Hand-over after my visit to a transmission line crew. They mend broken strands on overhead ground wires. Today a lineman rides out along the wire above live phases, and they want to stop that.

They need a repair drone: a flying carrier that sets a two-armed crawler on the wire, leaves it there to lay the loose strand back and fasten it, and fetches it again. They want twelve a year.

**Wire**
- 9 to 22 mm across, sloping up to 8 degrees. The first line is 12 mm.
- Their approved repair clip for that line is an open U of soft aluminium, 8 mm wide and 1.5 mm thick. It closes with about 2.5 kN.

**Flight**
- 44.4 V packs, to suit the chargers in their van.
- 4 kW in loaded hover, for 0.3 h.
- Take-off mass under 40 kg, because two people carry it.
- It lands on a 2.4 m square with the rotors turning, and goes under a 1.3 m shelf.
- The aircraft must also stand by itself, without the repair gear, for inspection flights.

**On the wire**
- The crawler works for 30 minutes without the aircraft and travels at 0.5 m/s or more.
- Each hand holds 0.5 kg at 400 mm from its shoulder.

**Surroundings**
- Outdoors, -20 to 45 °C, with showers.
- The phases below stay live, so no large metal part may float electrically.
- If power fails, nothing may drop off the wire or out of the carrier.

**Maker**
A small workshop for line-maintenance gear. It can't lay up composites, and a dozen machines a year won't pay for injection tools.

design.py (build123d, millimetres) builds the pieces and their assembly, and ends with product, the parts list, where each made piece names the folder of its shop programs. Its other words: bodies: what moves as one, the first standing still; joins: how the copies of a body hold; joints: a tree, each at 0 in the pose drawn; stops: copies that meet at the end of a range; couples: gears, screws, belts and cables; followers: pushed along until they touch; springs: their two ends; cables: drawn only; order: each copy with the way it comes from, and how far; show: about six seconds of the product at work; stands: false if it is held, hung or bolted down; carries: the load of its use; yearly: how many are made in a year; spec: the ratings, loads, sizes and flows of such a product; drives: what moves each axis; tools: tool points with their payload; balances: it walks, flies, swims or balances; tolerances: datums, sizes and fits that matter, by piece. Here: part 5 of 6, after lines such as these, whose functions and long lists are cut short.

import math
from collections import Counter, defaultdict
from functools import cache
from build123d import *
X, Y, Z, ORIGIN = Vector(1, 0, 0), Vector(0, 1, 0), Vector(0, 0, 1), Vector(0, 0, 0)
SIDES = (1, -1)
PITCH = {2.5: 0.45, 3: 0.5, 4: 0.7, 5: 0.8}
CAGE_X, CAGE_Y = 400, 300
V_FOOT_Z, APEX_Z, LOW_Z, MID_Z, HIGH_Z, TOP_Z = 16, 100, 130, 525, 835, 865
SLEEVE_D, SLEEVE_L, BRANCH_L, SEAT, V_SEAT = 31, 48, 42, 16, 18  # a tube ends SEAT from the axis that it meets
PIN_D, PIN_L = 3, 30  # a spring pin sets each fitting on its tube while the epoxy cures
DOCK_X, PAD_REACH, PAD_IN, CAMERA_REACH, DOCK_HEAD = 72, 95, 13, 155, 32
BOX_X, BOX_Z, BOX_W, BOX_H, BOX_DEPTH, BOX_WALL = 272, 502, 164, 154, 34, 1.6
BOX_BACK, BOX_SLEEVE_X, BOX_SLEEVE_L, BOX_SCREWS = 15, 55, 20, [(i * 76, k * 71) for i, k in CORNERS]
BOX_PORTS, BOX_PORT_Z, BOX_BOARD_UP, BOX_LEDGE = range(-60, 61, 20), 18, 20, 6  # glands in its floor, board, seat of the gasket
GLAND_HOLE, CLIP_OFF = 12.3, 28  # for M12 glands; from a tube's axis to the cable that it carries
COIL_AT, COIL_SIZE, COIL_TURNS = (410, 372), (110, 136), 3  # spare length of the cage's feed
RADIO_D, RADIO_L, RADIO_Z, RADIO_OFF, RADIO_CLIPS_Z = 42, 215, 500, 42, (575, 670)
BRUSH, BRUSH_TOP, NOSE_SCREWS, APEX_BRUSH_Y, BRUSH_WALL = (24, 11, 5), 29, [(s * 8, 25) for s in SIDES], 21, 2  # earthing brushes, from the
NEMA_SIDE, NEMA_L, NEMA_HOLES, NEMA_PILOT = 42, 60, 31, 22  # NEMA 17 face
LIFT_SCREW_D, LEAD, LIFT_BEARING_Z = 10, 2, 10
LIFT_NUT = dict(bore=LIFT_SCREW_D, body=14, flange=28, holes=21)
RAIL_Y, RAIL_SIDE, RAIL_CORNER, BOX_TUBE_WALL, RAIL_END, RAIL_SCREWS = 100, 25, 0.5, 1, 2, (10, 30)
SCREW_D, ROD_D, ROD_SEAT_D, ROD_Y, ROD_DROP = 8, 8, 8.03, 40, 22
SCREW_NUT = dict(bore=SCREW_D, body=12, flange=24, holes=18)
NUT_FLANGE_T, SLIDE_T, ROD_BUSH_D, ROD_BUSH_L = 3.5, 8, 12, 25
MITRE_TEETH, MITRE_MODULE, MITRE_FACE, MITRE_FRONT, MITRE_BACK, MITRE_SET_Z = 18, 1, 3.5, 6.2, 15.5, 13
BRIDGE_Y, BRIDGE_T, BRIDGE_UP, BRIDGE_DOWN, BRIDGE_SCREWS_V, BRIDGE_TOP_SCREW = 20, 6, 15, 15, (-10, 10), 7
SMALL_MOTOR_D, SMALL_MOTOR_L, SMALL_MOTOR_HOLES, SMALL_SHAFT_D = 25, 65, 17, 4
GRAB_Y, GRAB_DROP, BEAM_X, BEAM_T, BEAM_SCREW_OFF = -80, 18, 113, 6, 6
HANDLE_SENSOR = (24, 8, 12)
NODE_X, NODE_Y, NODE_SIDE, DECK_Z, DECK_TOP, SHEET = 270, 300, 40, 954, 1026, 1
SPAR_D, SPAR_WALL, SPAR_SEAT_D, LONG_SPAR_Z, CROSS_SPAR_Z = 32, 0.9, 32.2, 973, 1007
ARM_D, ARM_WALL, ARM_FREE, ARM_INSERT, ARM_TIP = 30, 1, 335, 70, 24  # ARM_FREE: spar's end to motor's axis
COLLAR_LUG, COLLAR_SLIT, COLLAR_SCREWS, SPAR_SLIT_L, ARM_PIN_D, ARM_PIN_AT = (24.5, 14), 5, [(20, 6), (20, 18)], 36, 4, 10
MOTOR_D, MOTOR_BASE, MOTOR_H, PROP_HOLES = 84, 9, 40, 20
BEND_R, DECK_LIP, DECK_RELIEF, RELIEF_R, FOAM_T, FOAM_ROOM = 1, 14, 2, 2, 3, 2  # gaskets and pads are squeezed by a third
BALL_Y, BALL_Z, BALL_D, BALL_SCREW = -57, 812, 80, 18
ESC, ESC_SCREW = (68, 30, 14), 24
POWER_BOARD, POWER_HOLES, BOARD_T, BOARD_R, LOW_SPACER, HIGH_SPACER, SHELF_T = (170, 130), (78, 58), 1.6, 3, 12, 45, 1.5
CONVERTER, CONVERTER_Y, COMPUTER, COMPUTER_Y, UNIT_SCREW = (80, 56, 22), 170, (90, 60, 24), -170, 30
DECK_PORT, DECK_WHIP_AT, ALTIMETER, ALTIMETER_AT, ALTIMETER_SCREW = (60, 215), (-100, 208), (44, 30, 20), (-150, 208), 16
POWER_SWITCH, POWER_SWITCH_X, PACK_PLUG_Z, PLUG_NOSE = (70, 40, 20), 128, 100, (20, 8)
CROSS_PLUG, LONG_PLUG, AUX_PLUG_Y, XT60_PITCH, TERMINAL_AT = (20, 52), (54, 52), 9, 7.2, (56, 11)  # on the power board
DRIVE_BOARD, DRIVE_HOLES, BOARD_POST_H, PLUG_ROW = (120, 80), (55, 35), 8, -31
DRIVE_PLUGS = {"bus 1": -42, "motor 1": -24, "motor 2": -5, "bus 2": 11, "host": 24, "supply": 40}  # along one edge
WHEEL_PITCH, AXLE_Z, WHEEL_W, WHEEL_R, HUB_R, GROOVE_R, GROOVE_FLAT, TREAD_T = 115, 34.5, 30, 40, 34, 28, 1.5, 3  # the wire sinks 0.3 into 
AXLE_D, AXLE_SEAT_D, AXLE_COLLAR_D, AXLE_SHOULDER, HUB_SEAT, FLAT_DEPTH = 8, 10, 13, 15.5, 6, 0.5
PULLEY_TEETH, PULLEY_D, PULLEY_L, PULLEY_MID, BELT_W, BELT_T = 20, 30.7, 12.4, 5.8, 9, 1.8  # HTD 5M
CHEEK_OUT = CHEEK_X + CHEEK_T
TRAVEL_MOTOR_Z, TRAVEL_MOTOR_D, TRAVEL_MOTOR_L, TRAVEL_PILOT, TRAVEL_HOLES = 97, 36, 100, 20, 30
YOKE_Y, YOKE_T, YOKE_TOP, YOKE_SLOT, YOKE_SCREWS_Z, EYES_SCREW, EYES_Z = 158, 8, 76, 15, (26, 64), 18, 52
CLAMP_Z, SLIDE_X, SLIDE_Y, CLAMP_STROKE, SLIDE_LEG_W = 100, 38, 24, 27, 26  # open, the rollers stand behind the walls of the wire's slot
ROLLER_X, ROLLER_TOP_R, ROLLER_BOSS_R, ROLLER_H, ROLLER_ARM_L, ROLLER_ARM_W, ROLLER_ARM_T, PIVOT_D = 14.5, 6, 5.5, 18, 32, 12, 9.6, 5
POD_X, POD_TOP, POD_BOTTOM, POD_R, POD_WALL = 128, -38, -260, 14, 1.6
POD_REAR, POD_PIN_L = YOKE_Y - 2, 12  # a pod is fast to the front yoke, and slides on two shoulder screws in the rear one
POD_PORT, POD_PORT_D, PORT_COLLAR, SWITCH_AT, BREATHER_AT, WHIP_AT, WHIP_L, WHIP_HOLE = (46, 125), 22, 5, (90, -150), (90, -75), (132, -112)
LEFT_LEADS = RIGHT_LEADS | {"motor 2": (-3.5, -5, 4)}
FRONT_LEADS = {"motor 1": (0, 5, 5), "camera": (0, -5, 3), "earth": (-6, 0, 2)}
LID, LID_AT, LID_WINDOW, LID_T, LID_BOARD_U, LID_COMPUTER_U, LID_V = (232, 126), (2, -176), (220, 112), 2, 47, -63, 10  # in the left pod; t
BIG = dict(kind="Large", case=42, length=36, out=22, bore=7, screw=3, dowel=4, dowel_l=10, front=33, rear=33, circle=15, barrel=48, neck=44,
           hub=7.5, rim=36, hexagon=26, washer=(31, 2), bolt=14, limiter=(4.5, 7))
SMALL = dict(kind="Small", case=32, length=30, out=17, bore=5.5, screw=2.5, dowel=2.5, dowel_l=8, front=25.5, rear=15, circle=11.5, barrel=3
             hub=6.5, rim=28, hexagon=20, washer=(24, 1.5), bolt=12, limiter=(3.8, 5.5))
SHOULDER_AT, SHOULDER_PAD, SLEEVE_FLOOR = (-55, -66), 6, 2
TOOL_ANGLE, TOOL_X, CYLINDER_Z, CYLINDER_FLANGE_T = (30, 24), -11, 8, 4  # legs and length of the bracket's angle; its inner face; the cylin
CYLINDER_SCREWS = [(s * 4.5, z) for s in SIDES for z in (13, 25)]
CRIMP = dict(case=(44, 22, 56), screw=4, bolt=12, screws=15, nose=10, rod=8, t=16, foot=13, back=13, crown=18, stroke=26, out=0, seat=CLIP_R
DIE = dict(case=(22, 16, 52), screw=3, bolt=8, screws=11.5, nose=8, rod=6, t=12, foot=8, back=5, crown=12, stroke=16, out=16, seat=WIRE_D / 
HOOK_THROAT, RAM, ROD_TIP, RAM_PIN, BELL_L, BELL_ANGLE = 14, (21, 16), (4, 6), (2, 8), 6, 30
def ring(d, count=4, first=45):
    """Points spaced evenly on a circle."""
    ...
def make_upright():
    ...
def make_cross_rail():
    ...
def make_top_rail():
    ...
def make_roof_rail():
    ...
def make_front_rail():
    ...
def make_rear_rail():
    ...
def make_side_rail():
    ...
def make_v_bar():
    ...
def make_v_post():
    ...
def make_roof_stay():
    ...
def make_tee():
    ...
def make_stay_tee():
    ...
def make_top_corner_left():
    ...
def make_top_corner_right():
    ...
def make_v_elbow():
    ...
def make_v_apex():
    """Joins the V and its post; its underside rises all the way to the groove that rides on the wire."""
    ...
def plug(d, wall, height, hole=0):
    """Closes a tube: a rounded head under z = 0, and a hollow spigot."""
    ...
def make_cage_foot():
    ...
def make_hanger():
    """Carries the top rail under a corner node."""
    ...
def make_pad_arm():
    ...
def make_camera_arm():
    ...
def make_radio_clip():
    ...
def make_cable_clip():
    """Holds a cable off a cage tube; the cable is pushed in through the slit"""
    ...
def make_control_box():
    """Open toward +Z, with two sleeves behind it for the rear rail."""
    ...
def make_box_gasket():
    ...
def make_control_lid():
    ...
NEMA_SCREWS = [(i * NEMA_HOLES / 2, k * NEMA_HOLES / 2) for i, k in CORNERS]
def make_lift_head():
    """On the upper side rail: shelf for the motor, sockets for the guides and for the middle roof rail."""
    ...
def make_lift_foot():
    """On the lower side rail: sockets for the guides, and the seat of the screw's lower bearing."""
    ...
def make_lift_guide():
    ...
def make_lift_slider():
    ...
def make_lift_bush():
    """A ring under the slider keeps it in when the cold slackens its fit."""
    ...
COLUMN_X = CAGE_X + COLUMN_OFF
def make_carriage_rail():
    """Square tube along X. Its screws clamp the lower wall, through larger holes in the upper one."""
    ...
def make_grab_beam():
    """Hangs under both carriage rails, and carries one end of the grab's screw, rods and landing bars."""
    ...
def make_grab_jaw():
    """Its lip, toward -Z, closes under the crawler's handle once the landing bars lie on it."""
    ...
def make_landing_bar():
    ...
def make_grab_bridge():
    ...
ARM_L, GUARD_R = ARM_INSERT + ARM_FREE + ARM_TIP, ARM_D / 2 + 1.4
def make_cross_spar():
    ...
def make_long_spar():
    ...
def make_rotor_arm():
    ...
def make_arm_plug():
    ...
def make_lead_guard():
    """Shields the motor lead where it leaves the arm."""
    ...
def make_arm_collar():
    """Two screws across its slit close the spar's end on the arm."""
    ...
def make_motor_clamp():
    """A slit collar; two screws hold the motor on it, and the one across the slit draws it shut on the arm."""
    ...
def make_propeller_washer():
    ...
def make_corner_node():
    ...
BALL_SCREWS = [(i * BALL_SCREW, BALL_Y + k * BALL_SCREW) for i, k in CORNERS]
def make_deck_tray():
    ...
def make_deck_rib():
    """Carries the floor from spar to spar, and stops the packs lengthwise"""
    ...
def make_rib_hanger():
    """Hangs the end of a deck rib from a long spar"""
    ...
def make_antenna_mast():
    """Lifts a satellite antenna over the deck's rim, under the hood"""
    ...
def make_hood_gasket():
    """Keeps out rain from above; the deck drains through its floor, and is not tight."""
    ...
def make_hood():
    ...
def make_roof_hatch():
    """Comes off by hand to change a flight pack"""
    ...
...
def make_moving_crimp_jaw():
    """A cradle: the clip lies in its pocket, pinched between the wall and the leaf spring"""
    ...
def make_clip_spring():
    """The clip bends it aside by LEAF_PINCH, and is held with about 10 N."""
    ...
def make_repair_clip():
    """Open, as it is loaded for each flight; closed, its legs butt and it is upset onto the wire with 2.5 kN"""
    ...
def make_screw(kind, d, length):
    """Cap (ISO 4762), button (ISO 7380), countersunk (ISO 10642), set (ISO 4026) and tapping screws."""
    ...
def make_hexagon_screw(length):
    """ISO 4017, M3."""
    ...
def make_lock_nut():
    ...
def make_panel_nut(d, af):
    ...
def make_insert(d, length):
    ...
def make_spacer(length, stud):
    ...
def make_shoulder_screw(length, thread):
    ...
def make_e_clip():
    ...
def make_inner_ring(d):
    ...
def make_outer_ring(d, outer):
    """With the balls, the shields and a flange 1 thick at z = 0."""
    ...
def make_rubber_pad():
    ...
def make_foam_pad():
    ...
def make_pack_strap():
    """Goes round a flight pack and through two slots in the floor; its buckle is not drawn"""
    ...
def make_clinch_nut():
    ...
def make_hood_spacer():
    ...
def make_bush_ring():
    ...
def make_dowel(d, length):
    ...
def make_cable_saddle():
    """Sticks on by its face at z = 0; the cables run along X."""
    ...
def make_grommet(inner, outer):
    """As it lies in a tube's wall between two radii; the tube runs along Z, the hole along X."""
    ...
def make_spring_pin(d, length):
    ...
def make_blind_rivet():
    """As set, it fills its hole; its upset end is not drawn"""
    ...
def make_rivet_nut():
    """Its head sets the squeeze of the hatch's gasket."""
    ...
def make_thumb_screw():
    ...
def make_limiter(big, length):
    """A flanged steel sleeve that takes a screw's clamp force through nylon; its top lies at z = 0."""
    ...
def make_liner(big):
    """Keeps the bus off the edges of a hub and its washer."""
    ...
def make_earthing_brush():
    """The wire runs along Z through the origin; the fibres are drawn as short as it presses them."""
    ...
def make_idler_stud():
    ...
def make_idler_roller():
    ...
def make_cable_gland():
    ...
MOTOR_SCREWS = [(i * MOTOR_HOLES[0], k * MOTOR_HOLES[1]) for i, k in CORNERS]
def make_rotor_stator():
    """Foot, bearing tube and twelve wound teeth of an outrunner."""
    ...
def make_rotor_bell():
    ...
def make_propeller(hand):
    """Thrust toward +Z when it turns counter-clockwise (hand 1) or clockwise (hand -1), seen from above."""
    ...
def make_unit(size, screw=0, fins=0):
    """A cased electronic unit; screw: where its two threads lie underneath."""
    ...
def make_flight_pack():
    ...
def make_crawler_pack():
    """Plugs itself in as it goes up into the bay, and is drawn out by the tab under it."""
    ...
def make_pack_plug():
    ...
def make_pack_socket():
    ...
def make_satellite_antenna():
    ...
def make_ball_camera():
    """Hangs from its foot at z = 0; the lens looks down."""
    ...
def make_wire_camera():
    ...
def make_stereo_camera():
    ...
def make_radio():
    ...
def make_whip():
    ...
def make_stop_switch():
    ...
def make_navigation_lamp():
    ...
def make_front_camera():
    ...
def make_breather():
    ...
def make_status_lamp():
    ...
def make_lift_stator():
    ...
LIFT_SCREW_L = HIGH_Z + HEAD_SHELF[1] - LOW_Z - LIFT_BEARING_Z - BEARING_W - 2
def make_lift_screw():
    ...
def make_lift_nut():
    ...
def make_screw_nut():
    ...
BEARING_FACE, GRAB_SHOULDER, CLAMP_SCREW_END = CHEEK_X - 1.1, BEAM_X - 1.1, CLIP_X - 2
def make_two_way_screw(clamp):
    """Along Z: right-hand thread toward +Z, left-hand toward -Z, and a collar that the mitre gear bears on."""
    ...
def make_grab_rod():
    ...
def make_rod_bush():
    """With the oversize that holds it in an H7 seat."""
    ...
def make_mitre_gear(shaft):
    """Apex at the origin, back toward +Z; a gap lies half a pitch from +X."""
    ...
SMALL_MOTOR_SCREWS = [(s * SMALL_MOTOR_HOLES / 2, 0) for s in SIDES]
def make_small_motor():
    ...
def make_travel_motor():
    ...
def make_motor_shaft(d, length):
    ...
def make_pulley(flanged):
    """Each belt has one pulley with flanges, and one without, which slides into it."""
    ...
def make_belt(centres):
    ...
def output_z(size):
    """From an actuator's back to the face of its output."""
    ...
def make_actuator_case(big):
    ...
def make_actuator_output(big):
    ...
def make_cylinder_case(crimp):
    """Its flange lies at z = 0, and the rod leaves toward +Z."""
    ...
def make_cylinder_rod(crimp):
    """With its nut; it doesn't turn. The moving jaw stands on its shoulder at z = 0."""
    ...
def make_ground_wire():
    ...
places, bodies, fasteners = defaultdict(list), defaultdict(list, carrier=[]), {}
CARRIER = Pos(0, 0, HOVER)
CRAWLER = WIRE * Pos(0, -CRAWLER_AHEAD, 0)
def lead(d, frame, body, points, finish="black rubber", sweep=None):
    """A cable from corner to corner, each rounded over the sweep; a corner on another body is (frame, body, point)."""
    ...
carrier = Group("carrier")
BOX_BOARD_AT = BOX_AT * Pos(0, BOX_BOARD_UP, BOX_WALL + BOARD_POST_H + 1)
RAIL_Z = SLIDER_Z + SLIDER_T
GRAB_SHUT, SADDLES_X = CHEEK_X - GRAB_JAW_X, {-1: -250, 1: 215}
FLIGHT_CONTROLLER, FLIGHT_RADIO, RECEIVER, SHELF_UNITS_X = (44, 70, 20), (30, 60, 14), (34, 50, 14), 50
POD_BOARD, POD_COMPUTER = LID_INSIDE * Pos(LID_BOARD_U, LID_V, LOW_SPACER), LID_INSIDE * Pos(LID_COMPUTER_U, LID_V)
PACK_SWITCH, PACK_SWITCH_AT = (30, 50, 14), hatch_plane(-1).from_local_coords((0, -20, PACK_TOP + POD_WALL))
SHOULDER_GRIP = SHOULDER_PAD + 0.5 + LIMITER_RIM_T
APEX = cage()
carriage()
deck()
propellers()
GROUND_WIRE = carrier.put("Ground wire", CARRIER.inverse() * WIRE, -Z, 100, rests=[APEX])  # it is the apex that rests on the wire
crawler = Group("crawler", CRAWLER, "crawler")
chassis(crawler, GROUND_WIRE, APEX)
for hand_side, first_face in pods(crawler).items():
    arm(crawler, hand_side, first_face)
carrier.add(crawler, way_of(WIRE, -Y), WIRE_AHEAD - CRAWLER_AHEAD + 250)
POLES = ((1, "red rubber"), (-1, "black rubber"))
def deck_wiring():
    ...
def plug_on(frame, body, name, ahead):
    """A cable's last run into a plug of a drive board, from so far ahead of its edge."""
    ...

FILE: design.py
def cage_wiring():
    ports = dict(zip(("sensor", "handle", "bus 1", "motor 2", "bus 2", "host", "supply"), BOX_PORTS))
    floor, y, slant = BOX_Z - BOX_H / 2, CAGE_Y - BOX_BACK - BOX_PORT_Z, CLIP_OFF * math.sqrt(0.5)
    front, behind, over, under = CAGE_Y - slant, CAGE_Y + CLIP_OFF, TOP_Z + 30, 48

    def wire(d, name, points, drop=under, body="carrier", **more):
        """Ends by rising into its gland from so far under the box."""
        x, plug = BOX_X + ports[name], plug_on(CARRIER * BOX_BOARD_AT, "carrier", name, 14)
        lead(d, CARRIER, "carrier", [*[(CARRIER, body, p) for p in points], (x, y, floor - drop), (x, y, floor - 22), (x, y, floor + 18), *plug], **more)

    (cx, cz), (w, h), (px, py) = COIL_AT, COIL_SIZE, DECK_PORT
    corners = [(-1, -1), (1, -1), (1, 1), (-1, 1)] * COIL_TURNS
    coil = [(cx + i * (w / 2 - n), front - n * 1.6, cz + k * (h / 2 - n % 3 * 6)) for n, (i, k) in enumerate(corners)]
    wire(6, "supply", [(CONVERTER[0] / 2, CONVERTER_Y - 10, DECK_Z + 14), (px, CONVERTER_Y - 10, DECK_Z + 14), (px, py - 40, DECK_Z + 52), (px, py, DECK_Z + 52), (px, py, TOP_Z + slant),
                       (px + 90, front, TOP_Z + slant), (CAGE_X - slant, front, TOP_Z + slant), (CAGE_X - slant, front, MID_Z - 60), *coil, (cx - w / 2 + 12, y - 8, cz - 30)], floor - cz + 30)
    for s, name in ((-1, "bus 1"), (1, "bus 2")):
        x, post_x, rail_z = BOX_X + ports[name], s * CAGE_X, HIGH_Z + CLIP_OFF
        wire(4, name, [(s * COLUMN_X, NEMA_SIDE / 2, over), (s * COLUMN_X, 60, over), (post_x, 130, rail_z), (post_x, 255, rail_z), (post_x, 278, over), (post_x, behind, over),
                       (post_x, behind, MID_Z), (x, behind, MID_Z), (x, behind, floor - under)])
    wire(4, "host", [(CAGE_X, CAGE_Y - RADIO_OFF, RADIO_Z), (CAGE_X, y - 20, floor - under)])
    eye, eye_z, low = CAGE_Y - CAMERA_REACH + 12, MID_Z - 12, MID_Z - slant
    wire(3, "sensor", [(DOCK_X + 5, eye, eye_z), (DOCK_X + 5, front, low), (BOX_X - 100, front, low), (BOX_X - 100, y, floor - under)])
    lead(3, CARRIER, "carrier", [(DOCK_X - 5, eye, eye_z), (DOCK_X - 5, front, low), (-DOCK_X, front, low), (-DOCK_X, eye, eye_z)])
    lead(2.5, CARRIER * BOX_BOARD_AT, "carrier", [(DRIVE_PLUGS["supply"], PLUG_ROW, BOARD_T + 4), (DRIVE_PLUGS["supply"], PLUG_ROW - 22, BOARD_T + 6), *plug_on(CARRIER * BOX_BOARD_AT, "carrier", "link", 0)[1:]], "white rubber")  # the feed's CAN pair
    axis_z, held, edge, (near, far) = RAIL_Z - GRAB_DROP, RAIL_Z - 4.7, -RAIL_Y - RAIL_SIDE / 2 - 3, SADDLES_X.values()
    starts = {"motor 2": [(0, edge - 40, axis_z + SMALL_MOTOR_D / 2 - 1), (0, edge - 40, RAIL_Z + 14), (0, edge, RAIL_Z + 14), (-130, edge, RAIL_Z + 14)],
              "handle": [(-HANDLE_SENSOR[0] / 2, -RAIL_Y, axis_z - BRIDGE_DOWN - 6), (-21, -RAIL_Y, axis_z - BRIDGE_DOWN - 6), (-21, edge + 4, axis_z - 10), (-21, edge, RAIL_Z + 8), (-130, edge, RAIL_Z + 8)]}
    for s, (name, start) in zip(SIDES, starts.items()):  # they sag along the carriage, and hang in a loop that outlasts the lift's stroke
        e = 2.1 * s
        wire(3.5 + s / 2, name, [*start, (near + e, edge - 40 + e, held), (near + e, RAIL_Y - 20 - e, held), (-30, RAIL_Y - 20 - e, RAIL_Z - 42 + 5 * s), (far - 90, RAIL_Y - e, RAIL_Z - 26),
                                 (far - 45, RAIL_Y - e, held), (far + 65, RAIL_Y - e, held), (far + 65, RAIL_Y - e, floor - 130)], 130, "lift", finish="#8f9190 rubber", sweep=60)
    tied, brush_y = CAGE_Y + SLEEVE_D / 2 + 1.5, CAGE_Y + APEX_BRUSH_Y - BRUSH[2] / 2  # the earth braid is tied along the tubes, from the brush to the deck
    lead(2, CARRIER, "carrier", [(-BRUSH[0] / 2, brush_y, APEX_Z), (-24, brush_y, APEX_Z), (0, tied, APEX_Z + 70), (0, tied, MID_Z - 9), (9 - CAGE_X, tied, MID_Z - 9), (9 - CAGE_X, tied, TOP_Z),
                                 (-NODE_X, tied, TOP_Z), (-NODE_X, tied, DECK_Z - SHEET)])


def crawler_wiring():
    wire = lambda d, points, *finish: lead(d, CRAWLER, "crawler", points, *finish)
    (px, py), (sy, sz), below = POD_PORT, SHOULDER_AT, POD_TOP - 47
    size = {name: d for name, (_, _, d) in (LEFT_LEADS | FRONT_LEADS).items()}

    def plug(name, beside=0):
        return [(-85, LID_AT[0] - LID_BOARD_U - DRIVE_PLUGS[name] + beside, -112), *plug_on(CRAWLER * Pos(Y * beside) * POD_BOARD, "crawler", name, 18)]

    def riser(s, name):
        """From a pod up inside the cover to the rear hole of the cheek."""
        u, v, _ = LEFT_LEADS[name]
        return [(s * (px + u), py + v, below), (s * (px + u), py + v, 0), (s * (px + u), WHEEL_PITCH + v, 50), (s * (px + u), WHEEL_PITCH + v, TRAVEL_MOTOR_Z + u + 1), (s * 20, WHEEL_PITCH + v, TRAVEL_MOTOR_Z + u + 1)]

    def front_port(name):
        u, v, _ = FRONT_LEADS[name]
        return [(-px - u, v - py, z) for z in (10, below)]

    across = lambda name: riser(1, name) + riser(-1, name)[::-1]
    computer = lambda u: [(CRAWLER * POD_COMPUTER, "crawler", (u, -COMPUTER[1] / 2 - v, COMPUTER[2] / 2)) for v in (22, 0)]
    switch = lambda u, v: [PACK_SWITCH_AT + Vector(u, v, PACK_SWITCH[2] + rise) for rise in (30, 0)]
    socket = lambda s, u: [hatch_plane(s).from_local_coords((u, PACK_SOCKET_V, PACK_TOP + rise)) for rise in (10, 45)]
    for name, (pole, colour) in zip(("plus", "minus"), POLES):
        wire(size[name], [*socket(1, 3 * pole), *across(name), *switch(7 + 3 * pole, 10)], colour)
        wire(size[name], [*socket(-1, 3 * pole), *switch(3 * pole - 7, 20)], colour)
        wire(size[name], [*switch(3 * pole, -20)[::-1], *plug("supply", pole * XT60_PITCH / 2)], colour)
    wire(size["stop"], [(SWITCH_AT[0], POD_REAR - 26, SWITCH_AT[1]), (SWITCH_AT[0], POD_REAR - 50, SWITCH_AT[1]), *across("stop"), *switch(0, -4)])
    shoulder = lambda s: [(s * (POD_X + 0.5 + SLEEVE_FLOOR), sy, sz), (s * 85, sy, sz)]
    wire(size["bus 1"], [*shoulder(1), (70, 10, -90), *across("bus 1"), *plug("bus 1")])
    wire(size["bus 1"], [*shoulder(-1), *plug("bus 2")])
    wire(size["motor 2"], [(0, BRIDGE_Y + BRIDGE_T / 2 + SMALL_MOTOR_L, CLAMP_Z - 5), (0, WHEEL_PITCH - 5, CLAMP_Z - 5), *riser(-1, "motor 2")[::-1], *plug("motor 2")])
    tail, window = CHEEK_OUT + TRAVEL_MOTOR_L, (-87, TRAVEL_MOTOR_Z)
    wire(size["motor 1"], [(tail, -WHEEL_PITCH - 6, TRAVEL_MOTOR_Z), (tail + 16, -WHEEL_PITCH - 6, TRAVEL_MOTOR_Z), (tail + 16, *MOTOR_LEAD_AT), (55, *MOTOR_LEAD_AT), (CHEEK_OUT + 5, *window), (-px, *window),
                           (-px, -100, 40), *front_port("motor 1"), *plug("motor 1")])
    eye_z = YOKE_TOP - 11
    wire(size["camera"], [(0, -YOKE_Y - YOKE_T, eye_z), (0, 9 - YOKE_Y, eye_z), (2 - px, 12 - YOKE_Y, eye_z - 3), *front_port("camera"), (-62, 30, -115), *computer(25)])
    wire(size["earth"], [(-CHEEK_OUT, -py, 20), (6 - px, -py, 20), *front_port("earth")[1:], *plug("bus 2", 4)], "green rubber")  # the frame, to the board's ground and both arms' screens
    wire(3, [*computer(37)[::-1], (-80, 5, -112), *plug("host")])
    wire(size["antenna"], [(POD_X - 9, *WHIP_AT), (85, *WHIP_AT), *across("antenna"), *computer(-30)])


deck_wiring()
cage_wiring()
crawler_wiring()


if __name__ == "__main__":
    assembly = Compound(children=[
        *[place * make_side_rail() for place in places["Side rail"]],  # Side rail
        *[place * make_lift_foot() for place in places["Lift foot"]],  # Lift foot
        *[place * make_outer_ring(8, 16) for place in places["Bearing F688 outer ring"]],  # Bearing F688 outer ring
        *[place * make_inner_ring(8) for place in places["Bearing F688 inner ring"]],  # Bearing F688 inner ring
        *[place * make_lift_guide() for place in places["Lift guide"]],  # Lift guide
        *[place * make_lift_slider() for place in places["Lift slider"]],  # Lift slider
        *[place * make_lift_bush() for place in places["Lift bush"]],  # Lift bush
        *[place * make_bush_ring() for place in places["Bush ring"]],  # Bush ring
        *[place * make_lift_nut() for place in places["Lift nut"]],  # Lift nut
        *[place * make_lift_head() for place in places["Lift head"]],  # Lift head
        *[place * make_tee() for place in places["Tee"]],  # Tee
        *[place * make_cable_clip() for place in places["Cable clip"]],  # Cable clip
        *[place * make_lift_stator() for place in places["Lift motor stator"]],  # Lift motor stator
        *[place * make_lift_screw() for place in places["Lift motor screw"]],  # Lift motor screw
        *[place * make_upright() for place in places["Upright"]],  # Upright
        *[place * make_top_corner_right() for place in places["Top corner right"]],  # Top corner right
        *[place * make_top_corner_left() for place in places["Top corner left"]],  # Top corner left
        *[place * make_cage_foot() for place in places["Cage foot"]],  # Cage foot
        *[place * make_radio_clip() for place in places["Radio clip"]],  # Radio clip
        places["Cage radio"][0] * make_radio(),  # Cage radio-1
        places["Cross rail"][0] * make_cross_rail(),  # Cross rail-1
        *[place * make_top_rail() for place in places["Top rail"]],  # Top rail
        *[place * make_roof_rail() for place in places["Roof rail"]],  # Roof rail
        places["Front rail"][0] * make_front_rail(),  # Front rail-1
        places["Rear rail"][0] * make_rear_rail(),  # Rear rail-1
        *[place * make_spring_pin(PIN_D, PIN_L) for place in places["Fitting pin"]],  # Fitting pin
        *[place * make_earthing_brush() for place in places["Earthing brush"]],  # Earthing brush
        *[place * make_hanger() for place in places["Hanger"]],  # Hanger
        *[place * make_insert(5, 10) for place in places["Insert M5"]],  # Insert M5
        *[place * make_camera_arm() for place in places["Camera arm"]],  # Camera arm
        *[place * make_wire_camera() for place in places["Wire camera"]],  # Wire camera
        places["Control box"][0] * make_control_box(),  # Control box-1
        *[place * make_cable_gland() for place in places["Cable gland"]],  # Cable gland
        *[place * make_panel_nut(12, 15) for place in places["Gland nut"]],  # Gland nut
        *[place * make_drive_board() for place in places["Drive board"]],  # Drive board
        places["Box gasket"][0] * make_box_gasket(),  # Box gasket-1
        places["Control lid"][0] * make_control_lid(),  # Control lid-1
        *[place * make_pad_arm() for place in places["Pad arm"]],  # Pad arm
        *[place * make_rubber_pad() for place in places["Rubber pad"]],  # Rubber pad
        *[place * make_stay_tee() for place in places["Stay tee"]],  # Stay tee
        *[place * make_roof_stay() for place in places["Roof stay"]],  # Roof stay
        places["V apex"][0] * make_v_apex(),  # V apex-1
        places["V post"][0] * make_v_post(),  # V post-1
        *[place * make_v_bar() for place in places["V bar"]],  # V bar
        *[place * make_v_elbow() for place in places["V elbow"]],  # V elbow
        *[place * make_carriage_rail() for place in places["Carriage rail"]],  # Carriage rail
        *[place * make_cable_saddle() for place in places["Cable saddle"]],  # Cable saddle
        places["Grab screw"][0] * make_two_way_screw(False),  # Grab screw-1
        *[place * make_mitre_gear(SCREW_D) for place in places["Screw mitre gear"]],  # Screw mitre gear
        places["Grab bridge"][0] * make_grab_bridge(),  # Grab bridge-1
        places["Grab motor"][0] * make_small_motor(),  # Grab motor-1
        places["Grab motor shaft"][0] * make_motor_shaft(SMALL_SHAFT_D, 16),  # Grab motor shaft-1
        *[place * make_mitre_gear(SMALL_SHAFT_D) for place in places["Motor mitre gear"]],  # Motor mitre gear
        *[place * make_grab_jaw() for place in places["Grab jaw"]],  # Grab jaw
        *[place * make_rod_bush() for place in places["Rod bush"]],  # Rod bush
        *[place * make_screw_nut() for place in places["Right-hand nut"]],  # Right-hand nut
        *[place * make_grab_beam() for place in places["Grab beam"]],  # Grab beam
        *[place * make_outer_ring(6, 13) for place in places["Bearing F686 outer ring"]],  # Bearing F686 outer ring
        *[place * make_inner_ring(6) for place in places["Bearing F686 inner ring"]],  # Bearing F686 inner ring
        *[place * make_screw_nut() for place in places["Left-hand nut"]],  # Left-hand nut
        *[place * make_grab_rod() for place in places["Grab rod"]],  # Grab rod
        *[place * make_landing_bar() for place in places["Landing bar"]],  # Landing bar
        places["Handle sensor"][0] * make_unit(HANDLE_SENSOR),  # Handle sensor-1
        places["Deck tray"][0] * make_deck_tray(),  # Deck tray-1
        *[place * make_clinch_nut() for place in places["Clinch nut"]],  # Clinch nut
        *[place * make_breather() for place in places["Breather"]],  # Breather
        *[place * make_panel_nut(16, 19) for place in places["Panel nut"]],  # Panel nut
        places["Navigation lamp"][0] * make_navigation_lamp(),  # Navigation lamp-1
        *[place * make_stop_switch() for place in places["Stop switch"]],  # Stop switch
        *[place * make_deck_rib() for place in places["Deck rib"]],  # Deck rib
        *[place * make_rib_hanger() for place in places["Rib hanger"]],  # Rib hanger
        *[place * make_blind_rivet() for place in places["Blind rivet"]],  # Blind rivet
        *[place * make_front_camera() for place in places["Front camera"]],  # Front camera
        places["Altimeter"][0] * make_unit(ALTIMETER, ALTIMETER_SCREW),  # Altimeter-1
        *[place * make_unit(POWER_SWITCH, UNIT_SCREW) for place in places["Power switch"]],  # Power switch
        *[place * make_antenna_mast() for place in places["Antenna mast"]],  # Antenna mast
        *[place * make_satellite_antenna() for place in places["Satellite antenna"]],  # Satellite antenna
        *[place * make_pack_plug() for place in places["Pack plug"]],  # Pack plug
        *[place * make_leg() for place in places["Leg"]],  # Leg
        *[place * make_leg_socket() for place in places["Leg socket"]],  # Leg socket
        *[place * make_insert(4, 8) for place in places["Insert M4"]],  # Insert M4
        *[place * make_leg_foot() for place in places["Leg foot"]],  # Leg foot
        *[place * make_leg_bracket() for place in places["Leg bracket"]],  # Leg bracket
        places["Ball camera"][0] * make_ball_camera(),  # Ball camera-1
        *[place * make_unit(ESC, ESC_SCREW, 4) for place in places["Speed controller"]],  # Speed controller
        places["Converter"][0] * make_unit(CONVERTER, UNIT_SCREW, 7),  # Converter-1
        places["Vision computer"][0] * make_unit(COMPUTER, UNIT_SCREW, 7),  # Vision computer-1
        *[place * make_spacer(LOW_SPACER, 0) for place in places["Low spacer"]],  # Low spacer
        places["Power board"][0] * make_power_board(),  # Power board-1
        *[place * make_spacer(HIGH_SPACER, 6) for place in places["High spacer"]],  # High spacer
        places["Avionics shelf"][0] * make_avionics_shelf(),  # Avionics shelf-1
        places["Flight controller"][0] * make_unit(FLIGHT_CONTROLLER),  # Flight controller-1
        places["Satellite receiver"][0] * make_unit(RECEIVER),  # Satellite receiver-1
        places["Flight radio"][0] * make_unit(FLIGHT_RADIO),  # Flight radio-1
        *[place * make_flight_pack() for place in places["Flight pack"]],  # Flight pack
        *[place * make_pack_strap() for place in places["Pack strap"]],  # Pack strap

        *[place * make_corner_node() for place in places["Corner node"]],  # Corner node
        *[place * make_cross_spar() for place in places["Cross spar"]],  # Cross spar
        *[place * make_long_spar() for place in places["Long spar"]],  # Long spar
        places["Hood gasket"][0] * make_hood_gasket(),  # Hood gasket-1
        *[place * make_hood_spacer() for place in places["Hood spacer"]],  # Hood spacer
        *[place * make_arm_collar() for place in places["Arm collar"]],  # Arm collar
        *[place * make_spring_pin(ARM_PIN_D, SPAR_D) for place in places["Arm pin"]],  # Arm pin
        *[place * make_grommet(SPAR_D / 2 - SPAR_WALL, SPAR_D / 2) for place in places["Spar grommet"]],  # Spar grommet
        *[place * make_grommet(ARM_D / 2 - ARM_WALL, GUARD_R) for place in places["Arm grommet"]],  # Arm grommet
        *[place * make_rotor_arm() for place in places["Rotor arm"]],  # Rotor arm
        *[place * make_lead_guard() for place in places["Lead guard"]],  # Lead guard
        *[place * make_motor_clamp() for place in places["Motor clamp"]],  # Motor clamp
        *[place * make_arm_plug() for place in places["Arm plug"]],  # Arm plug
        *[place * make_rotor_stator() for place in places["Rotor motor stator"]],  # Rotor motor stator
        *[place * make_rotor_bell() for place in places["Rotor motor bell"]],  # Rotor motor bell
        *[place * make_lock_nut() for place in places["Lock nut M4"]],  # Lock nut M4
        places["Hood"][0] * make_hood(),  # Hood-1
        *[place * make_status_lamp() for place in places["Status lamp"]],  # Status lamp
        *[place * make_rivet_nut() for place in places["Rivet nut"]],  # Rivet nut
        *[place * make_roof_gasket() for place in places["Roof gasket"]],  # Roof gasket
        *[place * make_roof_hatch() for place in places["Roof hatch"]],  # Roof hatch
        *[place * make_thumb_screw() for place in places["Thumb screw"]],  # Thumb screw
        *[place * make_propeller(1) for place in places["Propeller CCW"]],  # Propeller CCW
        *[place * make_propeller_washer() for place in places["Propeller washer"]],  # Propeller washer
        *[place * make_propeller(-1) for place in places["Propeller CW"]],  # Propeller CW
        places["Ground wire"][0] * make_ground_wire(),  # Ground wire-1
        *[place * make_cheek() for place in places["Cheek"]],  # Cheek
        places["Travel motor"][0] * make_travel_motor(),  # Travel motor-1
        places["Travel motor shaft"][0] * make_motor_shaft(AXLE_D, 17),  # Travel motor shaft-1
        *[place * make_pulley(False) for place in places["Plain pulley"]],  # Plain pulley
        *[place * make_wheel_hub() for place in places["Wheel hub"]],  # Wheel hub
        *[place * make_wheel_tread() for place in places["Wheel tread"]],  # Wheel tread
        *[place * make_axle() for place in places["Axle"]],  # Axle
        *[place * make_pulley(True) for place in places["Pulley"]],  # Pulley
        places["Motor belt"][0] * make_belt(TRAVEL_MOTOR_Z - AXLE_Z),  # Motor belt-1
        *[place * make_belt(WHEEL_PITCH) for place in places["Wheel belt"]],  # Wheel belt
        *[place * make_shaft_spacer() for place in places["Shaft spacer"]],  # Shaft spacer
        places["Clamp screw"][0] * make_two_way_screw(True),  # Clamp screw-1
        *[place * make_clamp_bridge() for place in places["Clamp bridge"]],  # Clamp bridge
        places["Clamp motor"][0] * make_small_motor(),  # Clamp motor-1
        places["Clamp motor shaft"][0] * make_motor_shaft(SMALL_SHAFT_D, 16),  # Clamp motor shaft-1
        *[place * make_yoke() for place in places["Yoke"]],  # Yoke
        places["Die pusher"][0] * make_die_pusher(),  # Die pusher-1
        *[place * make_idler_stud() for place in places["Idler stud"]],  # Idler stud
        *[place * make_idler_roller() for place in places["Idler roller"]],  # Idler roller
        places["Stereo camera"][0] * make_stereo_camera(),  # Stereo camera-1
        *[place * make_clamp_rod() for place in places["Clamp rod"]],  # Clamp rod
        *[place * make_clamp_slide() for place in places["Clamp slide"]],  # Clamp slide
        *[place * make_clamp_shoe() for place in places["Clamp shoe"]],  # Clamp shoe
        *[place * make_roller_arm() for place in places["Roller arm"]],  # Roller arm
        *[place * make_shoulder_screw(ROLLER_ARM_T + 0.4, 5) for place in places["Pivot screw"]],  # Pivot screw
        *[place * make_roller_spring() for place in places["Roller spring"]],  # Roller spring
        *[place * make_clamp_roller() for place in places["Clamp roller"]],  # Clamp roller
        *[place * make_shoulder_screw(16, 7) for place in places["Roller screw"]],  # Roller screw
        *[place * make_e_clip() for place in places["Rod clip"]],  # Rod clip
        places["Handle"][0] * make_handle(),  # Handle-1
        places["Right pod"][0] * make_right_pod(),  # Right pod-1
        *[place * make_shoulder_sleeve() for place in places["Shoulder sleeve"]],  # Shoulder sleeve
        *[place * make_actuator_case(True) for place in places["Large actuator case"]],  # Large actuator case
        *[place * make_actuator_output(True) for place in places["Large actuator output"]],  # Large actuator output
        *[place * make_dowel(BIG["dowel"], BIG["dowel_l"]) for place in places["Large dowel"]],  # Large dowel
        *[place * make_whip() for place in places["Whip antenna"]],  # Whip antenna
        *[place * make_panel_nut(6, 9) for place in places["Antenna nut"]],  # Antenna nut
        *[place * make_insert(3, 6) for place in places["Insert M3"]],  # Insert M3
        *[place * make_crawler_pack() for place in places["Crawler pack"]],  # Crawler pack
        *[place * make_pack_hatch() for place in places["Pack hatch"]],  # Pack hatch
        *[place * make_foam_pad() for place in places["Foam pad"]],  # Foam pad
        *[place * make_guide_plate() for place in places["Guide plate"]],  # Guide plate
        *[place * make_guide_gasket() for place in places["Guide gasket"]],  # Guide gasket
        *[place * make_hatch_gasket() for place in places["Hatch gasket"]],  # Hatch gasket
        places["Lid gasket"][0] * make_lid_gasket(),  # Lid gasket-1
        places["Right port seal"][0] * make_right_port_seal(),  # Right port seal-1
        places["Left port seal"][0] * make_left_port_seal(),  # Left port seal-1
        places["Front port seal"][0] * make_front_port_seal(),  # Front port seal-1
        *[place * make_pack_socket() for place in places["Pack socket"]],  # Pack socket
        places["Pack switch"][0] * make_unit(PACK_SWITCH),  # Pack switch-1
        *[place * make_shoulder_screw(POD_PIN_L, 7) for place in places["Pod screw"]],  # Pod screw
        *[place * make_limiter(True, SHOULDER_GRIP) for place in places["Shoulder limiter"]],  # Shoulder limiter
        places["Right cover"][0] * make_right_cover(),  # Right cover-1
        places["Left pod"][0] * make_left_pod(),  # Left pod-1
        places["Pod lid"][0] * make_pod_lid(),  # Pod lid-1
        places["Crawler computer"][0] * make_unit(COMPUTER, UNIT_SCREW, 7),  # Crawler computer-1
        places["Left cover"][0] * make_left_cover(),  # Left cover-1
        *[place * make_knuckle() for place in places["Knuckle"]],  # Knuckle
        *[place * make_knuckle_cap() for place in places["Knuckle cap"]],  # Knuckle cap
        *[place * make_upper_arm() for place in places["Upper arm"]],  # Upper arm
        *[place * make_roll_sleeve() for place in places["Roll sleeve"]],  # Roll sleeve
        *[place * make_actuator_case(False) for place in places["Small actuator case"]],  # Small actuator case
        *[place * make_actuator_output(False) for place in places["Small actuator output"]],  # Small actuator output
        *[place * make_dowel(SMALL["dowel"], SMALL["dowel_l"]) for place in places["Small dowel"]],  # Small dowel
        *[place * make_forearm() for place in places["Forearm"]],  # Forearm
        *[place * make_wrist_cap() for place in places["Wrist cap"]],  # Wrist cap
        *[place * make_wrist() for place in places["Wrist"]],  # Wrist
        *[place * make_tool_cap() for place in places["Tool cap"]],  # Tool cap
        *[place * make_large_hub() for place in places["Large hub"]],  # Large hub
        *[place * make_small_hub() for place in places["Small hub"]],  # Small hub
        *[place * make_large_hub_washer() for place in places["Large hub washer"]],  # Large hub washer
        *[place * make_small_hub_washer() for place in places["Small hub washer"]],  # Small hub washer
        *[place * make_liner(True) for place in places["Large liner"]],  # Large liner
        *[place * make_liner(False) for place in places["Small liner"]],  # Small liner
        *[place * make_limiter(True, BIG["wall"] - BIG["screw"]) for place in places["Large limiter"]],  # Large limiter
        *[place * make_limiter(False, SMALL["wall"] - SMALL["screw"]) for place in places["Small limiter"]],  # Small limiter
        *[place * make_tool_bracket() for place in places["Tool bracket"]],  # Tool bracket
        places["Fixed crimp jaw"][0] * make_fixed_crimp_jaw(),  # Fixed crimp jaw-1
        places["Moving crimp jaw"][0] * make_moving_crimp_jaw(),  # Moving crimp jaw-1
        *[place * make_hub_cap() for place in places["Hub cap"]],  # Hub cap
        places["Fixed die"][0] * make_fixed_die(),  # Fixed die-1
        places["Moving die"][0] * make_moving_die(),  # Moving die-1
        places["Crimp cylinder case"][0] * make_cylinder_case(True),  # Crimp cylinder case-1
        places["Crimp cylinder rod"][0] * make_cylinder_rod(True),  # Crimp cylinder rod-1
        places["Die cylinder case"][0] * make_cylinder_case(False),  # Die cylinder case-1
        places["Die cylinder rod"][0] * make_cylinder_rod(False),  # Die cylinder rod-1
        *[place * make_spring_pin(*RAM_PIN) for place in places["Jaw pin"]],  # Jaw pin
        places["Clip spring"][0] * make_clip_spring(),  # Clip spring-1
        places["Repair clip"][0] * make_repair_clip(),  # Repair clip-1
        *[place * make_screw("Button", 3, 10) for place in places["Button screw M3x10, thread lock"]],  # Button screw M3x10, thread lock
        *[place * make_screw("Button", 3, 6) for place in places["Button screw M3x6, thread lock"]],  # Button screw M3x6, thread lock
        *[place * make_screw("Button", 3, 8) for place in places["Button screw M3x8, nylon patch"]],  # Button screw M3x8, nylon patch
        *[place * make_screw("Button", 4, 16) for place in places["Button screw M4x16, thread lock"]],  # Button screw M4x16, thread lock
        *[place * make_screw("Cap", 2.5, 10) for place in places["Cap screw M2.5x10, thread lock"]],  # Cap screw M2.5x10, thread lock
        *[place * make_screw("Cap", 2.5, 12) for place in places["Cap screw M2.5x12, thread lock"]],  # Cap screw M2.5x12, thread lock
        *[place * make_screw("Cap", 2.5, 8) for place in places["Cap screw M2.5x8, thread lock"]],  # Cap screw M2.5x8, thread lock
        *[place * make_screw("Cap", 3, 10) for place in places["Cap screw M3x10, thread lock"]],  # Cap screw M3x10, thread lock
        *[place * make_screw("Cap", 3, 14) for place in places["Cap screw M3x14, thread lock"]],  # Cap screw M3x14, thread lock
        *[place * make_screw("Cap", 3, 16) for place in places["Cap screw M3x16, thread lock"]],  # Cap screw M3x16, thread lock
        *[place * make_screw("Cap", 3, 18) for place in places["Cap screw M3x18, thread lock"]],  # Cap screw M3x18, thread lock
        *[place * make_screw("Cap", 3, 20) for place in places["Cap screw M3x20, thread lock"]],  # Cap screw M3x20, thread lock
        *[place * make_screw("Cap", 3, 8) for place in places["Cap screw M3x8, thread lock"]],  # Cap screw M3x8, thread lock
        *[place * make_screw("Cap", 4, 12) for place in places["Cap screw M4x12, thread lock"]],  # Cap screw M4x12, thread lock
        *[place * make_screw("Cap", 4, 16) for place in places["Cap screw M4x16, thread lock"]],  # Cap screw M4x16, thread lock
        *[place * make_screw("Cap", 4, 35) for place in places["Cap screw M4x35, thread lock"]],  # Cap screw M4x35, thread lock
        *[place * make_screw("Cap", 4, 50) for place in places["Cap screw M4x50, thread lock"]],  # Cap screw M4x50, thread lock
        *[place * make_screw("Cap", 4, 8) for place in places["Cap screw M4x8, thread lock"]],  # Cap screw M4x8, thread lock
        *[place * make_screw("Cap", 5, 80) for place in places["Cap screw M5x80, thread lock"]],  # Cap screw M5x80, thread lock
        *[place * make_screw("Countersunk", 3, 10) for place in places["Countersunk screw M3x10, thread lock"]],  # Countersunk screw M3x10, thread lock
        *[place * make_screw("Countersunk", 3, 8) for place in places["Countersunk screw M3x8, nylon patch"]],  # Countersunk screw M3x8, nylon patch
        *[place * make_hexagon_screw(10) for place in places["Hexagon screw M3x10, thread lock"]],  # Hexagon screw M3x10, thread lock
        *[place * make_screw("Set", 3, 10) for place in places["Set screw M3x10, thread lock"]],  # Set screw M3x10, thread lock
        *[place * make_screw("Set", 3, 4) for place in places["Set screw M3x4, thread lock"]],  # Set screw M3x4, thread lock
        *[place * make_screw("Set", 3, 6) for place in places["Set screw M3x6, thread lock"]],  # Set screw M3x6, thread lock
        *[place * make_screw("Tapping", 2.2, 6.5) for place in places["Tapping screw 2.2x6.5"]],  # Tapping screw 2.2x6.5
        *[place * make_screw("Tapping", 2.9, 9.5) for place in places["Tapping screw 2.9x9.5"]],  # Tapping screw 2.9x9.5
    ])


def made(folder, material, finish, **more):
    return {"folder": folder, "material": material, "finish": finish, **more}


def bought(name, material, finish, grams, *threads, **more):
    return {"bought": name, "material": material, "finish": finish, "grams": grams, **({"threads": list(threads)} if threads else {}), **more}


def thread(d, start, end, male=False, pitch=None):
    return {"male": male, "d": d, "pitch": pitch or PITCH[d], "from": list(start), "to": list(end)}


def threads(d, spots, z0, z1):
    return [thread(d, (u, v, z0), (u, v, z1)) for u, v in spots]


def pair(v):
    return [(v, 0), (-v, 0)]


def actuator_parts(kind, name, size, grams):
    length, top = size["length"], output_z(size)
    return {f"{kind} actuator case": bought(name, "aluminium", "black anodised", grams[0], *threads(size["screw"], ring(size["front"]), length, length - 7), *threads(3, ring(size["rear"], first=0), 0, 8)),
            f"{kind} actuator output": bought(name, "steel", "steel", grams[1], *threads(size["screw"], ring(size["circle"]), top, top - 8))}


def cylinder_parts(kind, name, tool, grams):
    spots = [(y, z - CYLINDER_Z - tool["case"][2]) for y, z in CYLINDER_SCREWS]
    return {f"{kind} cylinder case": bought(name, "aluminium", "aluminium", grams[0], *[thread(3, (TOOL_X, y, z), (TOOL_X + 6, y, z)) for y, z in spots]),
            f"{kind} cylinder rod": bought(name, "stainless steel", "steel", grams[1])}


ALU, SHEET_ALU, NYLON, ACETAL = "aluminium 6061-T6", "aluminium 5052-H32", "PA12", "acetal (POM)"
BLACK, WHITE, SILVER, DARK, BRIGHT, ANODISED = "#14171d paint", "#e6e8e6 paint", "#c4c7cc paint", "#23262e paint", "aluminium", "black anodised"
BLACK_NYLON, BROWN = "#16181d plastic", "#6b3d2c paint"
ROTOR_MOTOR = "brushless outrunner motor 8114, 130 rpm/V, 48 V 1500 W, sensorless"
LIFT_MOTOR = "NEMA 17 closed-loop stepper motor 24 V 0.5 N m with multi-turn absolute encoder, CAN driver and Tr10x2 screw shaft"
GRAB_MOTOR = "geared DC motor 25 mm 24 V 10 W, 20:1, 0.25 N m at 270 rpm, with encoder and suppressor"
CLAMP_MOTOR = "geared DC motor 25 mm 24 V 10 W, 45:1, 0.55 N m at 120 rpm, with encoder and suppressor"
TRAVEL_MOTOR = "planetary geared DC motor 36 mm 24 V 70 W, 19:1, 1.6 N m at 320 rpm, with encoder, suppressor and power-off brake 0.2 N m"
IDLER = "sealed track roller 13 x 10 on an M4 stud"
PULLEY_THREAD = thread(3, (AXLE_D / 2, 0, PULLEY_MID), (13.5, 0, PULLEY_MID))
NUT_THREAD = lambda size: thread(size["bore"], (0, 0, -NUT_FLANGE_T), (0, 0, SLIDE_T), pitch=LEAD)
TWO_WAY = lambda end: [thread(SCREW_D, (0, 0, s * end), (0, 0, s * (CHEEK_OUT if end < BEAM_X - 5 else 20)), True, LEAD) for s in SIDES]
RINGS = {f"Bearing {size} {which} ring": bought(f"flanged ball bearing {size}-2RS, {sizes}", "stainless steel", "steel", grams)
         for size, sizes in (("F688", "8x16x5"), ("F686", "6x13x5")) for which, grams in (("inner", 1.2), ("outer", 3))}
folder_of = lambda name: name.lower().replace(" ", "_")
MADE = [(ALU, BLACK, ["Upright", "Cross rail", "Top rail", "Roof rail", "Front rail", "Rear rail", "Side rail", "V bar", "V post", "Roof stay", "Rotor arm", "Cross spar", "Long spar", "Carriage rail"]),
        (ALU, WHITE, ["Leg"]),
        (ALU, BRIGHT, ["Deck rib", "Arm collar", "Motor clamp", "Corner node", "Lift slider", "Wheel hub", "Shoulder sleeve", "Roll sleeve", "Shaft spacer",
                       "Clamp slide", "Clamp shoe", "Roller arm", "Propeller washer", "Tool bracket", "Large hub", "Small hub", "Large hub washer", "Small hub washer"]),
        (ALU, ANODISED, ["Lift guide", "Grab beam", "Grab jaw", "Grab bridge", "Landing bar", "Cheek", "Yoke", "Clamp bridge"]),
        (SHEET_ALU, WHITE, ["Deck tray"]),
        ("FR4", WHITE, ["Roof hatch"]),
        (SHEET_ALU, BRIGHT, ["Avionics shelf"]),
        (SHEET_ALU, ANODISED, ["Handle"]),
        (SHEET_ALU, DARK, ["Pod lid", "Pack hatch"]),
        (SHEET_ALU, BROWN, ["Control lid"]),
        ("stainless steel 303", "stainless steel", ["Axle", "Clamp rod"]),
        ("stainless steel 420", "stainless steel", ["Moving crimp jaw", "Fixed die", "Moving die"]),
        ("aluminium 7075-T6", BRIGHT, ["Fixed crimp jaw"]),
        ("stainless steel 304", "stainless steel", ["Roller spring"]),
        (ACETAL, BLACK_NYLON, ["Lift bush", "Clamp roller"]),
        (ACETAL, "#b8962e plastic", ["Guide plate"]),
        ("ASA", "#e9ebea plastic", ["Hood"]),
        ("rubber EPDM", "black rubber", ["Wheel tread"]),
        ("foam", "black foam", ["Hood gasket", "Box gasket", "Roof gasket", "Lid gasket", "Hatch gasket", "Guide gasket", "Right port seal", "Left port seal", "Front port seal"]),
        ("FR4", "green", ["Power board", "Drive board"]),
        (NYLON, BLACK, ["Tee", "Stay tee", "Top corner left", "Top corner right", "V elbow", "V apex", "Hanger", "Lift head", "Lift foot", "Leg socket", "Control box"]),  # conductive paint
        (NYLON, BLACK_NYLON, ["Cage foot", "Pad arm", "Camera arm", "Radio clip", "Cable clip", "Arm plug", "Leg bracket", "Rib hanger", "Antenna mast", "Die pusher"]),
        (NYLON, WHITE, ["Leg foot", "Lead guard"]),
        (NYLON, DARK, ["Right pod", "Left pod", "Right cover", "Left cover"]),
        (NYLON, SILVER, ["Knuckle", "Forearm", "Wrist", "Upper arm", "Hub cap", "Knuckle cap", "Wrist cap", "Tool cap"])]
PIECES = {name: made(folder_of(name), material, finish) for material, finish, names in MADE for name in names} | fasteners | RINGS | {
    "Clip spring": made("clip_spring", "stainless spring steel 301", "stainless steel", flexible=True),
    "Repair clip": bought("open U crimp clip for a strand of 12, soft aluminium 8 x 1.5", "aluminium", BRIGHT, 1.4, prop=True),  # the workpiece: it stays on the line
    "Rotor motor stator": bought(ROTOR_MOTOR, "aluminium", "aluminium", 210, *threads(4, MOTOR_SCREWS, 0, MOTOR_BASE)),
    "Rotor motor bell": bought(ROTOR_MOTOR, "steel", "#d0d2d0 paint", 130, *threads(3, pair(PROP_HOLES / 2), MOTOR_H, MOTOR_H - 7)),
    "Propeller CCW": bought("carbon propeller 24 x 8 inch, counter-clockwise", "carbon fibre", BLACK, 58),
    "Propeller CW": bought("carbon propeller 24 x 8 inch, clockwise", "carbon fibre", BLACK, 58),
    "Speed controller": bought("potted brushless speed controller 52 V 60 A", "aluminium", ANODISED, 65, *threads(3, pair(ESC_SCREW), 0, 6.5)),
    "Flight pack": bought("lithium battery pack 44.4 V 15 Ah with protection, thermistor, 150 A fuse and keyed 150 A socket", "plastic", "#2a4f9c plastic", 2550),
    "Converter": bought("DC converter 48 V to 24 V 6 A and 5 V 8 A, fused", "aluminium", BRIGHT, 130, *threads(3, pair(UNIT_SCREW), 0, 6.5)),
    "Vision computer": bought("vision computer 5 V 15 W", "aluminium", ANODISED, 140, *threads(3, pair(UNIT_SCREW), 0, 6.5)),
    "Flight controller": bought("flight controller 5 V 3 W with gyros, accelerometers and barometer", "plastic", "#d9731a plastic", 70),
    "Satellite receiver": bought("RTK satellite receiver 5 V 1 W, heading from two antennas", "plastic", BLACK_NYLON, 40),
    "Flight radio": bought("2.4 GHz command and video radio 5 V 5 W", "plastic", BLACK_NYLON, 45),
    "Ball camera": bought("ball camera 5 V 5 W", "plastic", "#1b1a26 plastic", 260, *threads(3, [(u, v - BALL_Y) for u, v in BALL_SCREWS], 0, -6.5)),
    "Wire camera": bought("miniature line-tracking camera 5 V 1 W with CAN", "plastic", BLACK_NYLON, 14),
    "Cage radio": bought("2.4 GHz radio modem 24 V 2 W in a radome", "plastic", BLACK_NYLON, 130),
    "Low spacer": bought("hexagon spacer M3x12, tapped through", "aluminium", BRIGHT, 1, thread(3, (0, 0, 0), (0, 0, LOW_SPACER))),
    "High spacer": bought("hexagon spacer M3x45 with stud", "aluminium", BRIGHT, 3, thread(3, (0, 0, HIGH_SPACER), (0, 0, HIGH_SPACER - 8)), thread(3, (0, 0, 0), (0, 0, -6), True)),
    "Pack strap": bought("hook-and-loop battery strap 25 x 500", "nylon webbing", "black webbing", 12, flexible=True),
    "Hood spacer": bought("spacer 6 x 3.2 x 2", "aluminium", BRIGHT, 0.1),
    "Gland nut": bought("lock nut M12x1.5 for a cable gland", "plastic", BLACK_NYLON, 1, thread(12, (0, 0, 0), (0, 0, 3), pitch=1.5)),
    "Cable saddle": bought("self-adhesive cable saddle 10 x 14", "plastic", BLACK_NYLON, 1),
    "Bush ring": bought("retaining ring DIN 471 21 x 1.2", "stainless steel", "stainless steel", 1.4),
    "Foam pad": bought("self-adhesive foam pad 50 x 24 x 3", "foam", "black foam", 0.5),
    "Lift motor stator": bought(LIFT_MOTOR, "steel", BLACK, 300, *threads(3, NEMA_SCREWS, 0, 6)),
    "Lift motor screw": bought(LIFT_MOTOR, "stainless steel", "blackened steel", 400, thread(LIFT_SCREW_D, (0, 0, -5), (0, 0, -LIFT_SCREW_L), True, LEAD)),
    "Lift nut": bought("bronze flange nut Tr10x2", "bronze", "bronze", 20, NUT_THREAD(LIFT_NUT)),
    "Right-hand nut": bought("bronze flange nut Tr8x2", "bronze", "bronze", 15, NUT_THREAD(SCREW_NUT)),
    "Left-hand nut": bought("bronze flange nut Tr8x2, left hand", "bronze", "bronze", 15, NUT_THREAD(SCREW_NUT)),
    "Grab screw": bought("right- and left-hand spindle Tr8x2, 236 long", "stainless steel", "steel", 78, *TWO_WAY(GRAB_SHOULDER)),
    "Clamp screw": bought("right- and left-hand spindle Tr8x2, 176 long", "stainless steel", "steel", 67, *TWO_WAY(CLAMP_SCREW_END)),
    "Grab rod": bought("hardened and ground shaft 8 x 238", "stainless steel", "steel", 93),
    "Rod bush": bought("sintered bronze bush 8x12x25", "bronze", "bronze", 11),
    "Screw mitre gear": bought("mitre gear module 1, 18 teeth, bore 8", "brass", "brass", 11, thread(3, (SCREW_D / 2, 0, MITRE_SET_Z), (8, 0, MITRE_SET_Z))),
    "Motor mitre gear": bought("mitre gear module 1, 18 teeth, bore 4", "brass", "brass", 13, thread(3, (SMALL_SHAFT_D / 2, 0, MITRE_SET_Z), (8, 0, MITRE_SET_Z))),
    "Grab motor": bought(GRAB_MOTOR, "steel", "steel", 95, *threads(3, SMALL_MOTOR_SCREWS, 0, -7)),
    "Grab motor shaft": bought(GRAB_MOTOR, "steel", "steel", 5),
    "Clamp motor": bought(CLAMP_MOTOR, "steel", "steel", 98, *threads(3, SMALL_MOTOR_SCREWS, 0, -7)),
    "Clamp motor shaft": bought(CLAMP_MOTOR, "steel", "steel", 5),
    "Travel motor": bought(TRAVEL_MOTOR, "steel", BLACK, 400, *threads(3, ring(TRAVEL_HOLES), 0, -7)),
    "Travel motor shaft": bought(TRAVEL_MOTOR, "steel", "steel", 15),
    "Pulley": bought("timing pulley HTD 5M, 20 teeth, bore 8, flanged", "aluminium", BRIGHT, 20, PULLEY_THREAD),
    "Plain pulley": bought("timing pulley HTD 5M, 20 teeth, bore 8", "aluminium", BRIGHT, 18, PULLEY_THREAD),
    "Wheel belt": bought("toothed belt HTD 330-5M-9", "rubber", "black rubber", 11),
    "Motor belt": bought("toothed belt HTD 225-5M-9", "rubber", "black rubber", 8),
    "Pivot screw": bought("shoulder screw 5 x 10, M4, thread lock", "stainless steel", "stainless steel", 3, thread(4, (0, 0, 0), (0, 0, -5), True)),
    "Roller screw": bought("shoulder screw 5 x 16, M4, thread lock", "stainless steel", "stainless steel", 4, thread(4, (0, 0, 0), (0, 0, -7), True)),
    "Stereo camera": bought("stereo camera 5 V 2 W", "plastic", BLACK_NYLON, 75, *threads(3, pair(EYES_SCREW), 0, 6.5)),
    "Crawler computer": bought("robot computer 24 V 12 W with 2.4 GHz radio and CAN", "aluminium", ANODISED, 150, *threads(3, pair(UNIT_SCREW), 0, 6.5)),
    "Crawler pack": bought("lithium battery pack 22.2 V 7 Ah with protection, thermistor, 30 A fuse, blind-mate plug and pull tab", "plastic", "#2a4f9c plastic", 700),
    "Whip antenna": bought("2.4 GHz whip antenna with bulkhead socket", "plastic", BLACK_NYLON, 15, thread(6, (0, 0, 0), (0, 0, -9), True, 0.75)),
    "Antenna nut": bought("panel nut M6x0.75", "brass", "nickel", 1, thread(6, (0, 0, 0), (0, 0, 3), pitch=0.75)),
    "Stop switch": bought("latching stop switch 16 mm, 30 V 15 A, IP65", "plastic", BLACK_NYLON, 20, thread(16, (0, 0, 0), (0, 0, -12), True, 1)),
    "Navigation lamp": bought("white LED navigation lamp 16 mm, 5 V 1 W, IP67", "plastic", "white plastic", 9, thread(16, (0, 0, 0), (0, 0, -10), True, 1)),
    "Status lamp": bought("white LED indicator 8 mm, 5 V 0.1 W, IP67", "plastic", "white plastic", 2),
    "Breather": bought("membrane breather M16x1, IP67", "plastic", BLACK_NYLON, 3, thread(16, (0, 0, 0), (0, 0, -8), True, 1)),
    "Panel nut": bought("panel nut M16x1", "brass", "nickel", 3, thread(16, (0, 0, 0), (0, 0, 3), pitch=1)),
    **actuator_parts("Large", "strain wave servo actuator 42 mm, 100:1, 24 V 30 W, 5 N m, with absolute encoder, CAN driver and brake 0.1 N m", BIG, (145, 45)),
    **actuator_parts("Small", "strain wave servo actuator 32 mm, 50:1, 24 V 15 W, 1.8 N m, with absolute encoder, CAN driver and brake 0.05 N m", SMALL, (80, 25)),
    **cylinder_parts("Crimp", "electric cylinder 24 V 15 W, folded, 100:1 planetary gearmotor and roller screw of lead 1, 3.5 kN, stroke 27, with absolute encoder and CAN driver", CRIMP, (165, 25)),
    **cylinder_parts("Die", "electric cylinder 24 V 6 W, gearmotor and self-locking lead screw, 250 N, stroke 17, with absolute encoder and CAN driver", DIE, (45, 10)),
    **{name: bought(f"spring pin ISO 8752 {d} x {length}", "stainless steel", "stainless steel", grams)
       for name, (d, length), grams in (("Fitting pin", (PIN_D, PIN_L), 1), ("Arm pin", (ARM_PIN_D, SPAR_D), 2), ("Jaw pin", RAM_PIN, 0.1))},
    **{f"{name} limiter": bought(f"knurled compression limiter with flange, {size}", "stainless steel", "stainless steel", grams)
       for name, size, grams in (("Shoulder", "M3 x 7", 0.5), ("Large", "M3 x 2.5", 0.2), ("Small", "M2.5 x 2.5", 0.15))},
    **{f"{name} grommet": bought(f"cable grommet for a 14 hole, wall {wall}", "rubber EPDM", "black rubber", 0.4) for name, wall in (("Spar", 1), ("Arm", 2.5))},
    **{f"{name} liner": bought(f"nylon sleeve {size}", "PA6", BLACK_NYLON, 0.1) for name, size in (("Large", "7 x 6 x 9"), ("Small", "5.5 x 4.5 x 7.5"))},
    "Blind rivet": bought("blind rivet ISO 15977 3.2 x 6", "aluminium", BRIGHT, 0.3),
    "Rivet nut": bought("rivet nut M3 for plastics, with spacer head", "aluminium", BRIGHT, 0.5, thread(3, (0, 0, FOAM_ROOM), (0, 0, -7))),
    "Thumb screw": bought("knurled thumb screw M3 x 8, nylon patch", "stainless steel", "stainless steel", 4, thread(3, (0, 0, 0), (0, 0, -8), True)),
    "Power switch": bought("solid-state battery switch 60 V 200 A with pre-charge, ideal diode, current sensor and enable loop", "aluminium", ANODISED, 85, *threads(3, pair(UNIT_SCREW), 0, 6.5)),
    "Pack switch": bought("solid-state battery switch 30 V 40 A for two packs, with pre-charge, ideal diodes and enable loop", "aluminium", ANODISED, 30),
    "Pack plug": bought("keyed two-pole battery plug 150 A", "plastic", BLACK_NYLON, 25),
    "Pack socket": bought("blind-mate two-pole battery socket 40 A, M16x1, IP67", "plastic", BLACK_NYLON, 9, thread(16, (0, 0, 0), (0, 0, -10), True, 1)),
    "Satellite antenna": bought("RTK satellite antenna", "plastic", BLACK_NYLON, 25),
    "Altimeter": bought("laser altimeter with optical flow camera 5 V 1 W, IP65", "plastic", BLACK_NYLON, 25, *threads(3, pair(ALTIMETER_SCREW), 0, 6.5)),
    "Front camera": bought("panel camera 16 mm, 5 V 1 W, IP67", "plastic", BLACK_NYLON, 10, thread(16, (0, 0, 0), (0, 0, -14), True, 1)),
    "Handle sensor": bought("laser distance sensor 5 V 0.2 W with CAN, IP67", "plastic", BLACK_NYLON, 5),
    "Earthing brush": bought("earthing brush, carbon fibres 16 long in a holder", "aluminium", ANODISED, 4, *threads(3, NOSE_SCREWS, 0, BRUSH[2])),
    "Idler stud": bought(IDLER, "stainless steel", "steel", 5, thread(4, (0, 0, 0), (0, 0, -10), True)),
    "Idler roller": bought(IDLER, "stainless steel", "steel", 7),
    "Pod screw": bought("shoulder screw 5 x 12, M4, thread lock", "stainless steel", "stainless steel", 3.5, thread(4, (0, 0, 0), (0, 0, -7), True)),
    "Ground wire": bought("stranded steel ground wire, 12 across", "steel", "#3c4048 paint", 1080),  # a length of the line: the crawler's track
    "Cable gland": {"bought": "GLAND M12", "finish": BLACK_NYLON},

    "Clinch nut": {"bought": "CLINCH M3"},
    "Large dowel": {"bought": "ISO2338 4x10"},
    "Small dowel": {"bought": "ISO2338 2.5x8"},
    "Insert M3": {"bought": "INSERT M3x6"},
    "Lock nut M4": {"bought": "ISO10511 M4"},
    "Insert M4": {"bought": "INSERT M4x8"},
    "Insert M5": {"bought": "INSERT M5x10"},
    "Rod clip": {"bought": "DIN6799 6"},
    "Rubber pad": {"bought": "FOOT 20x6"}}
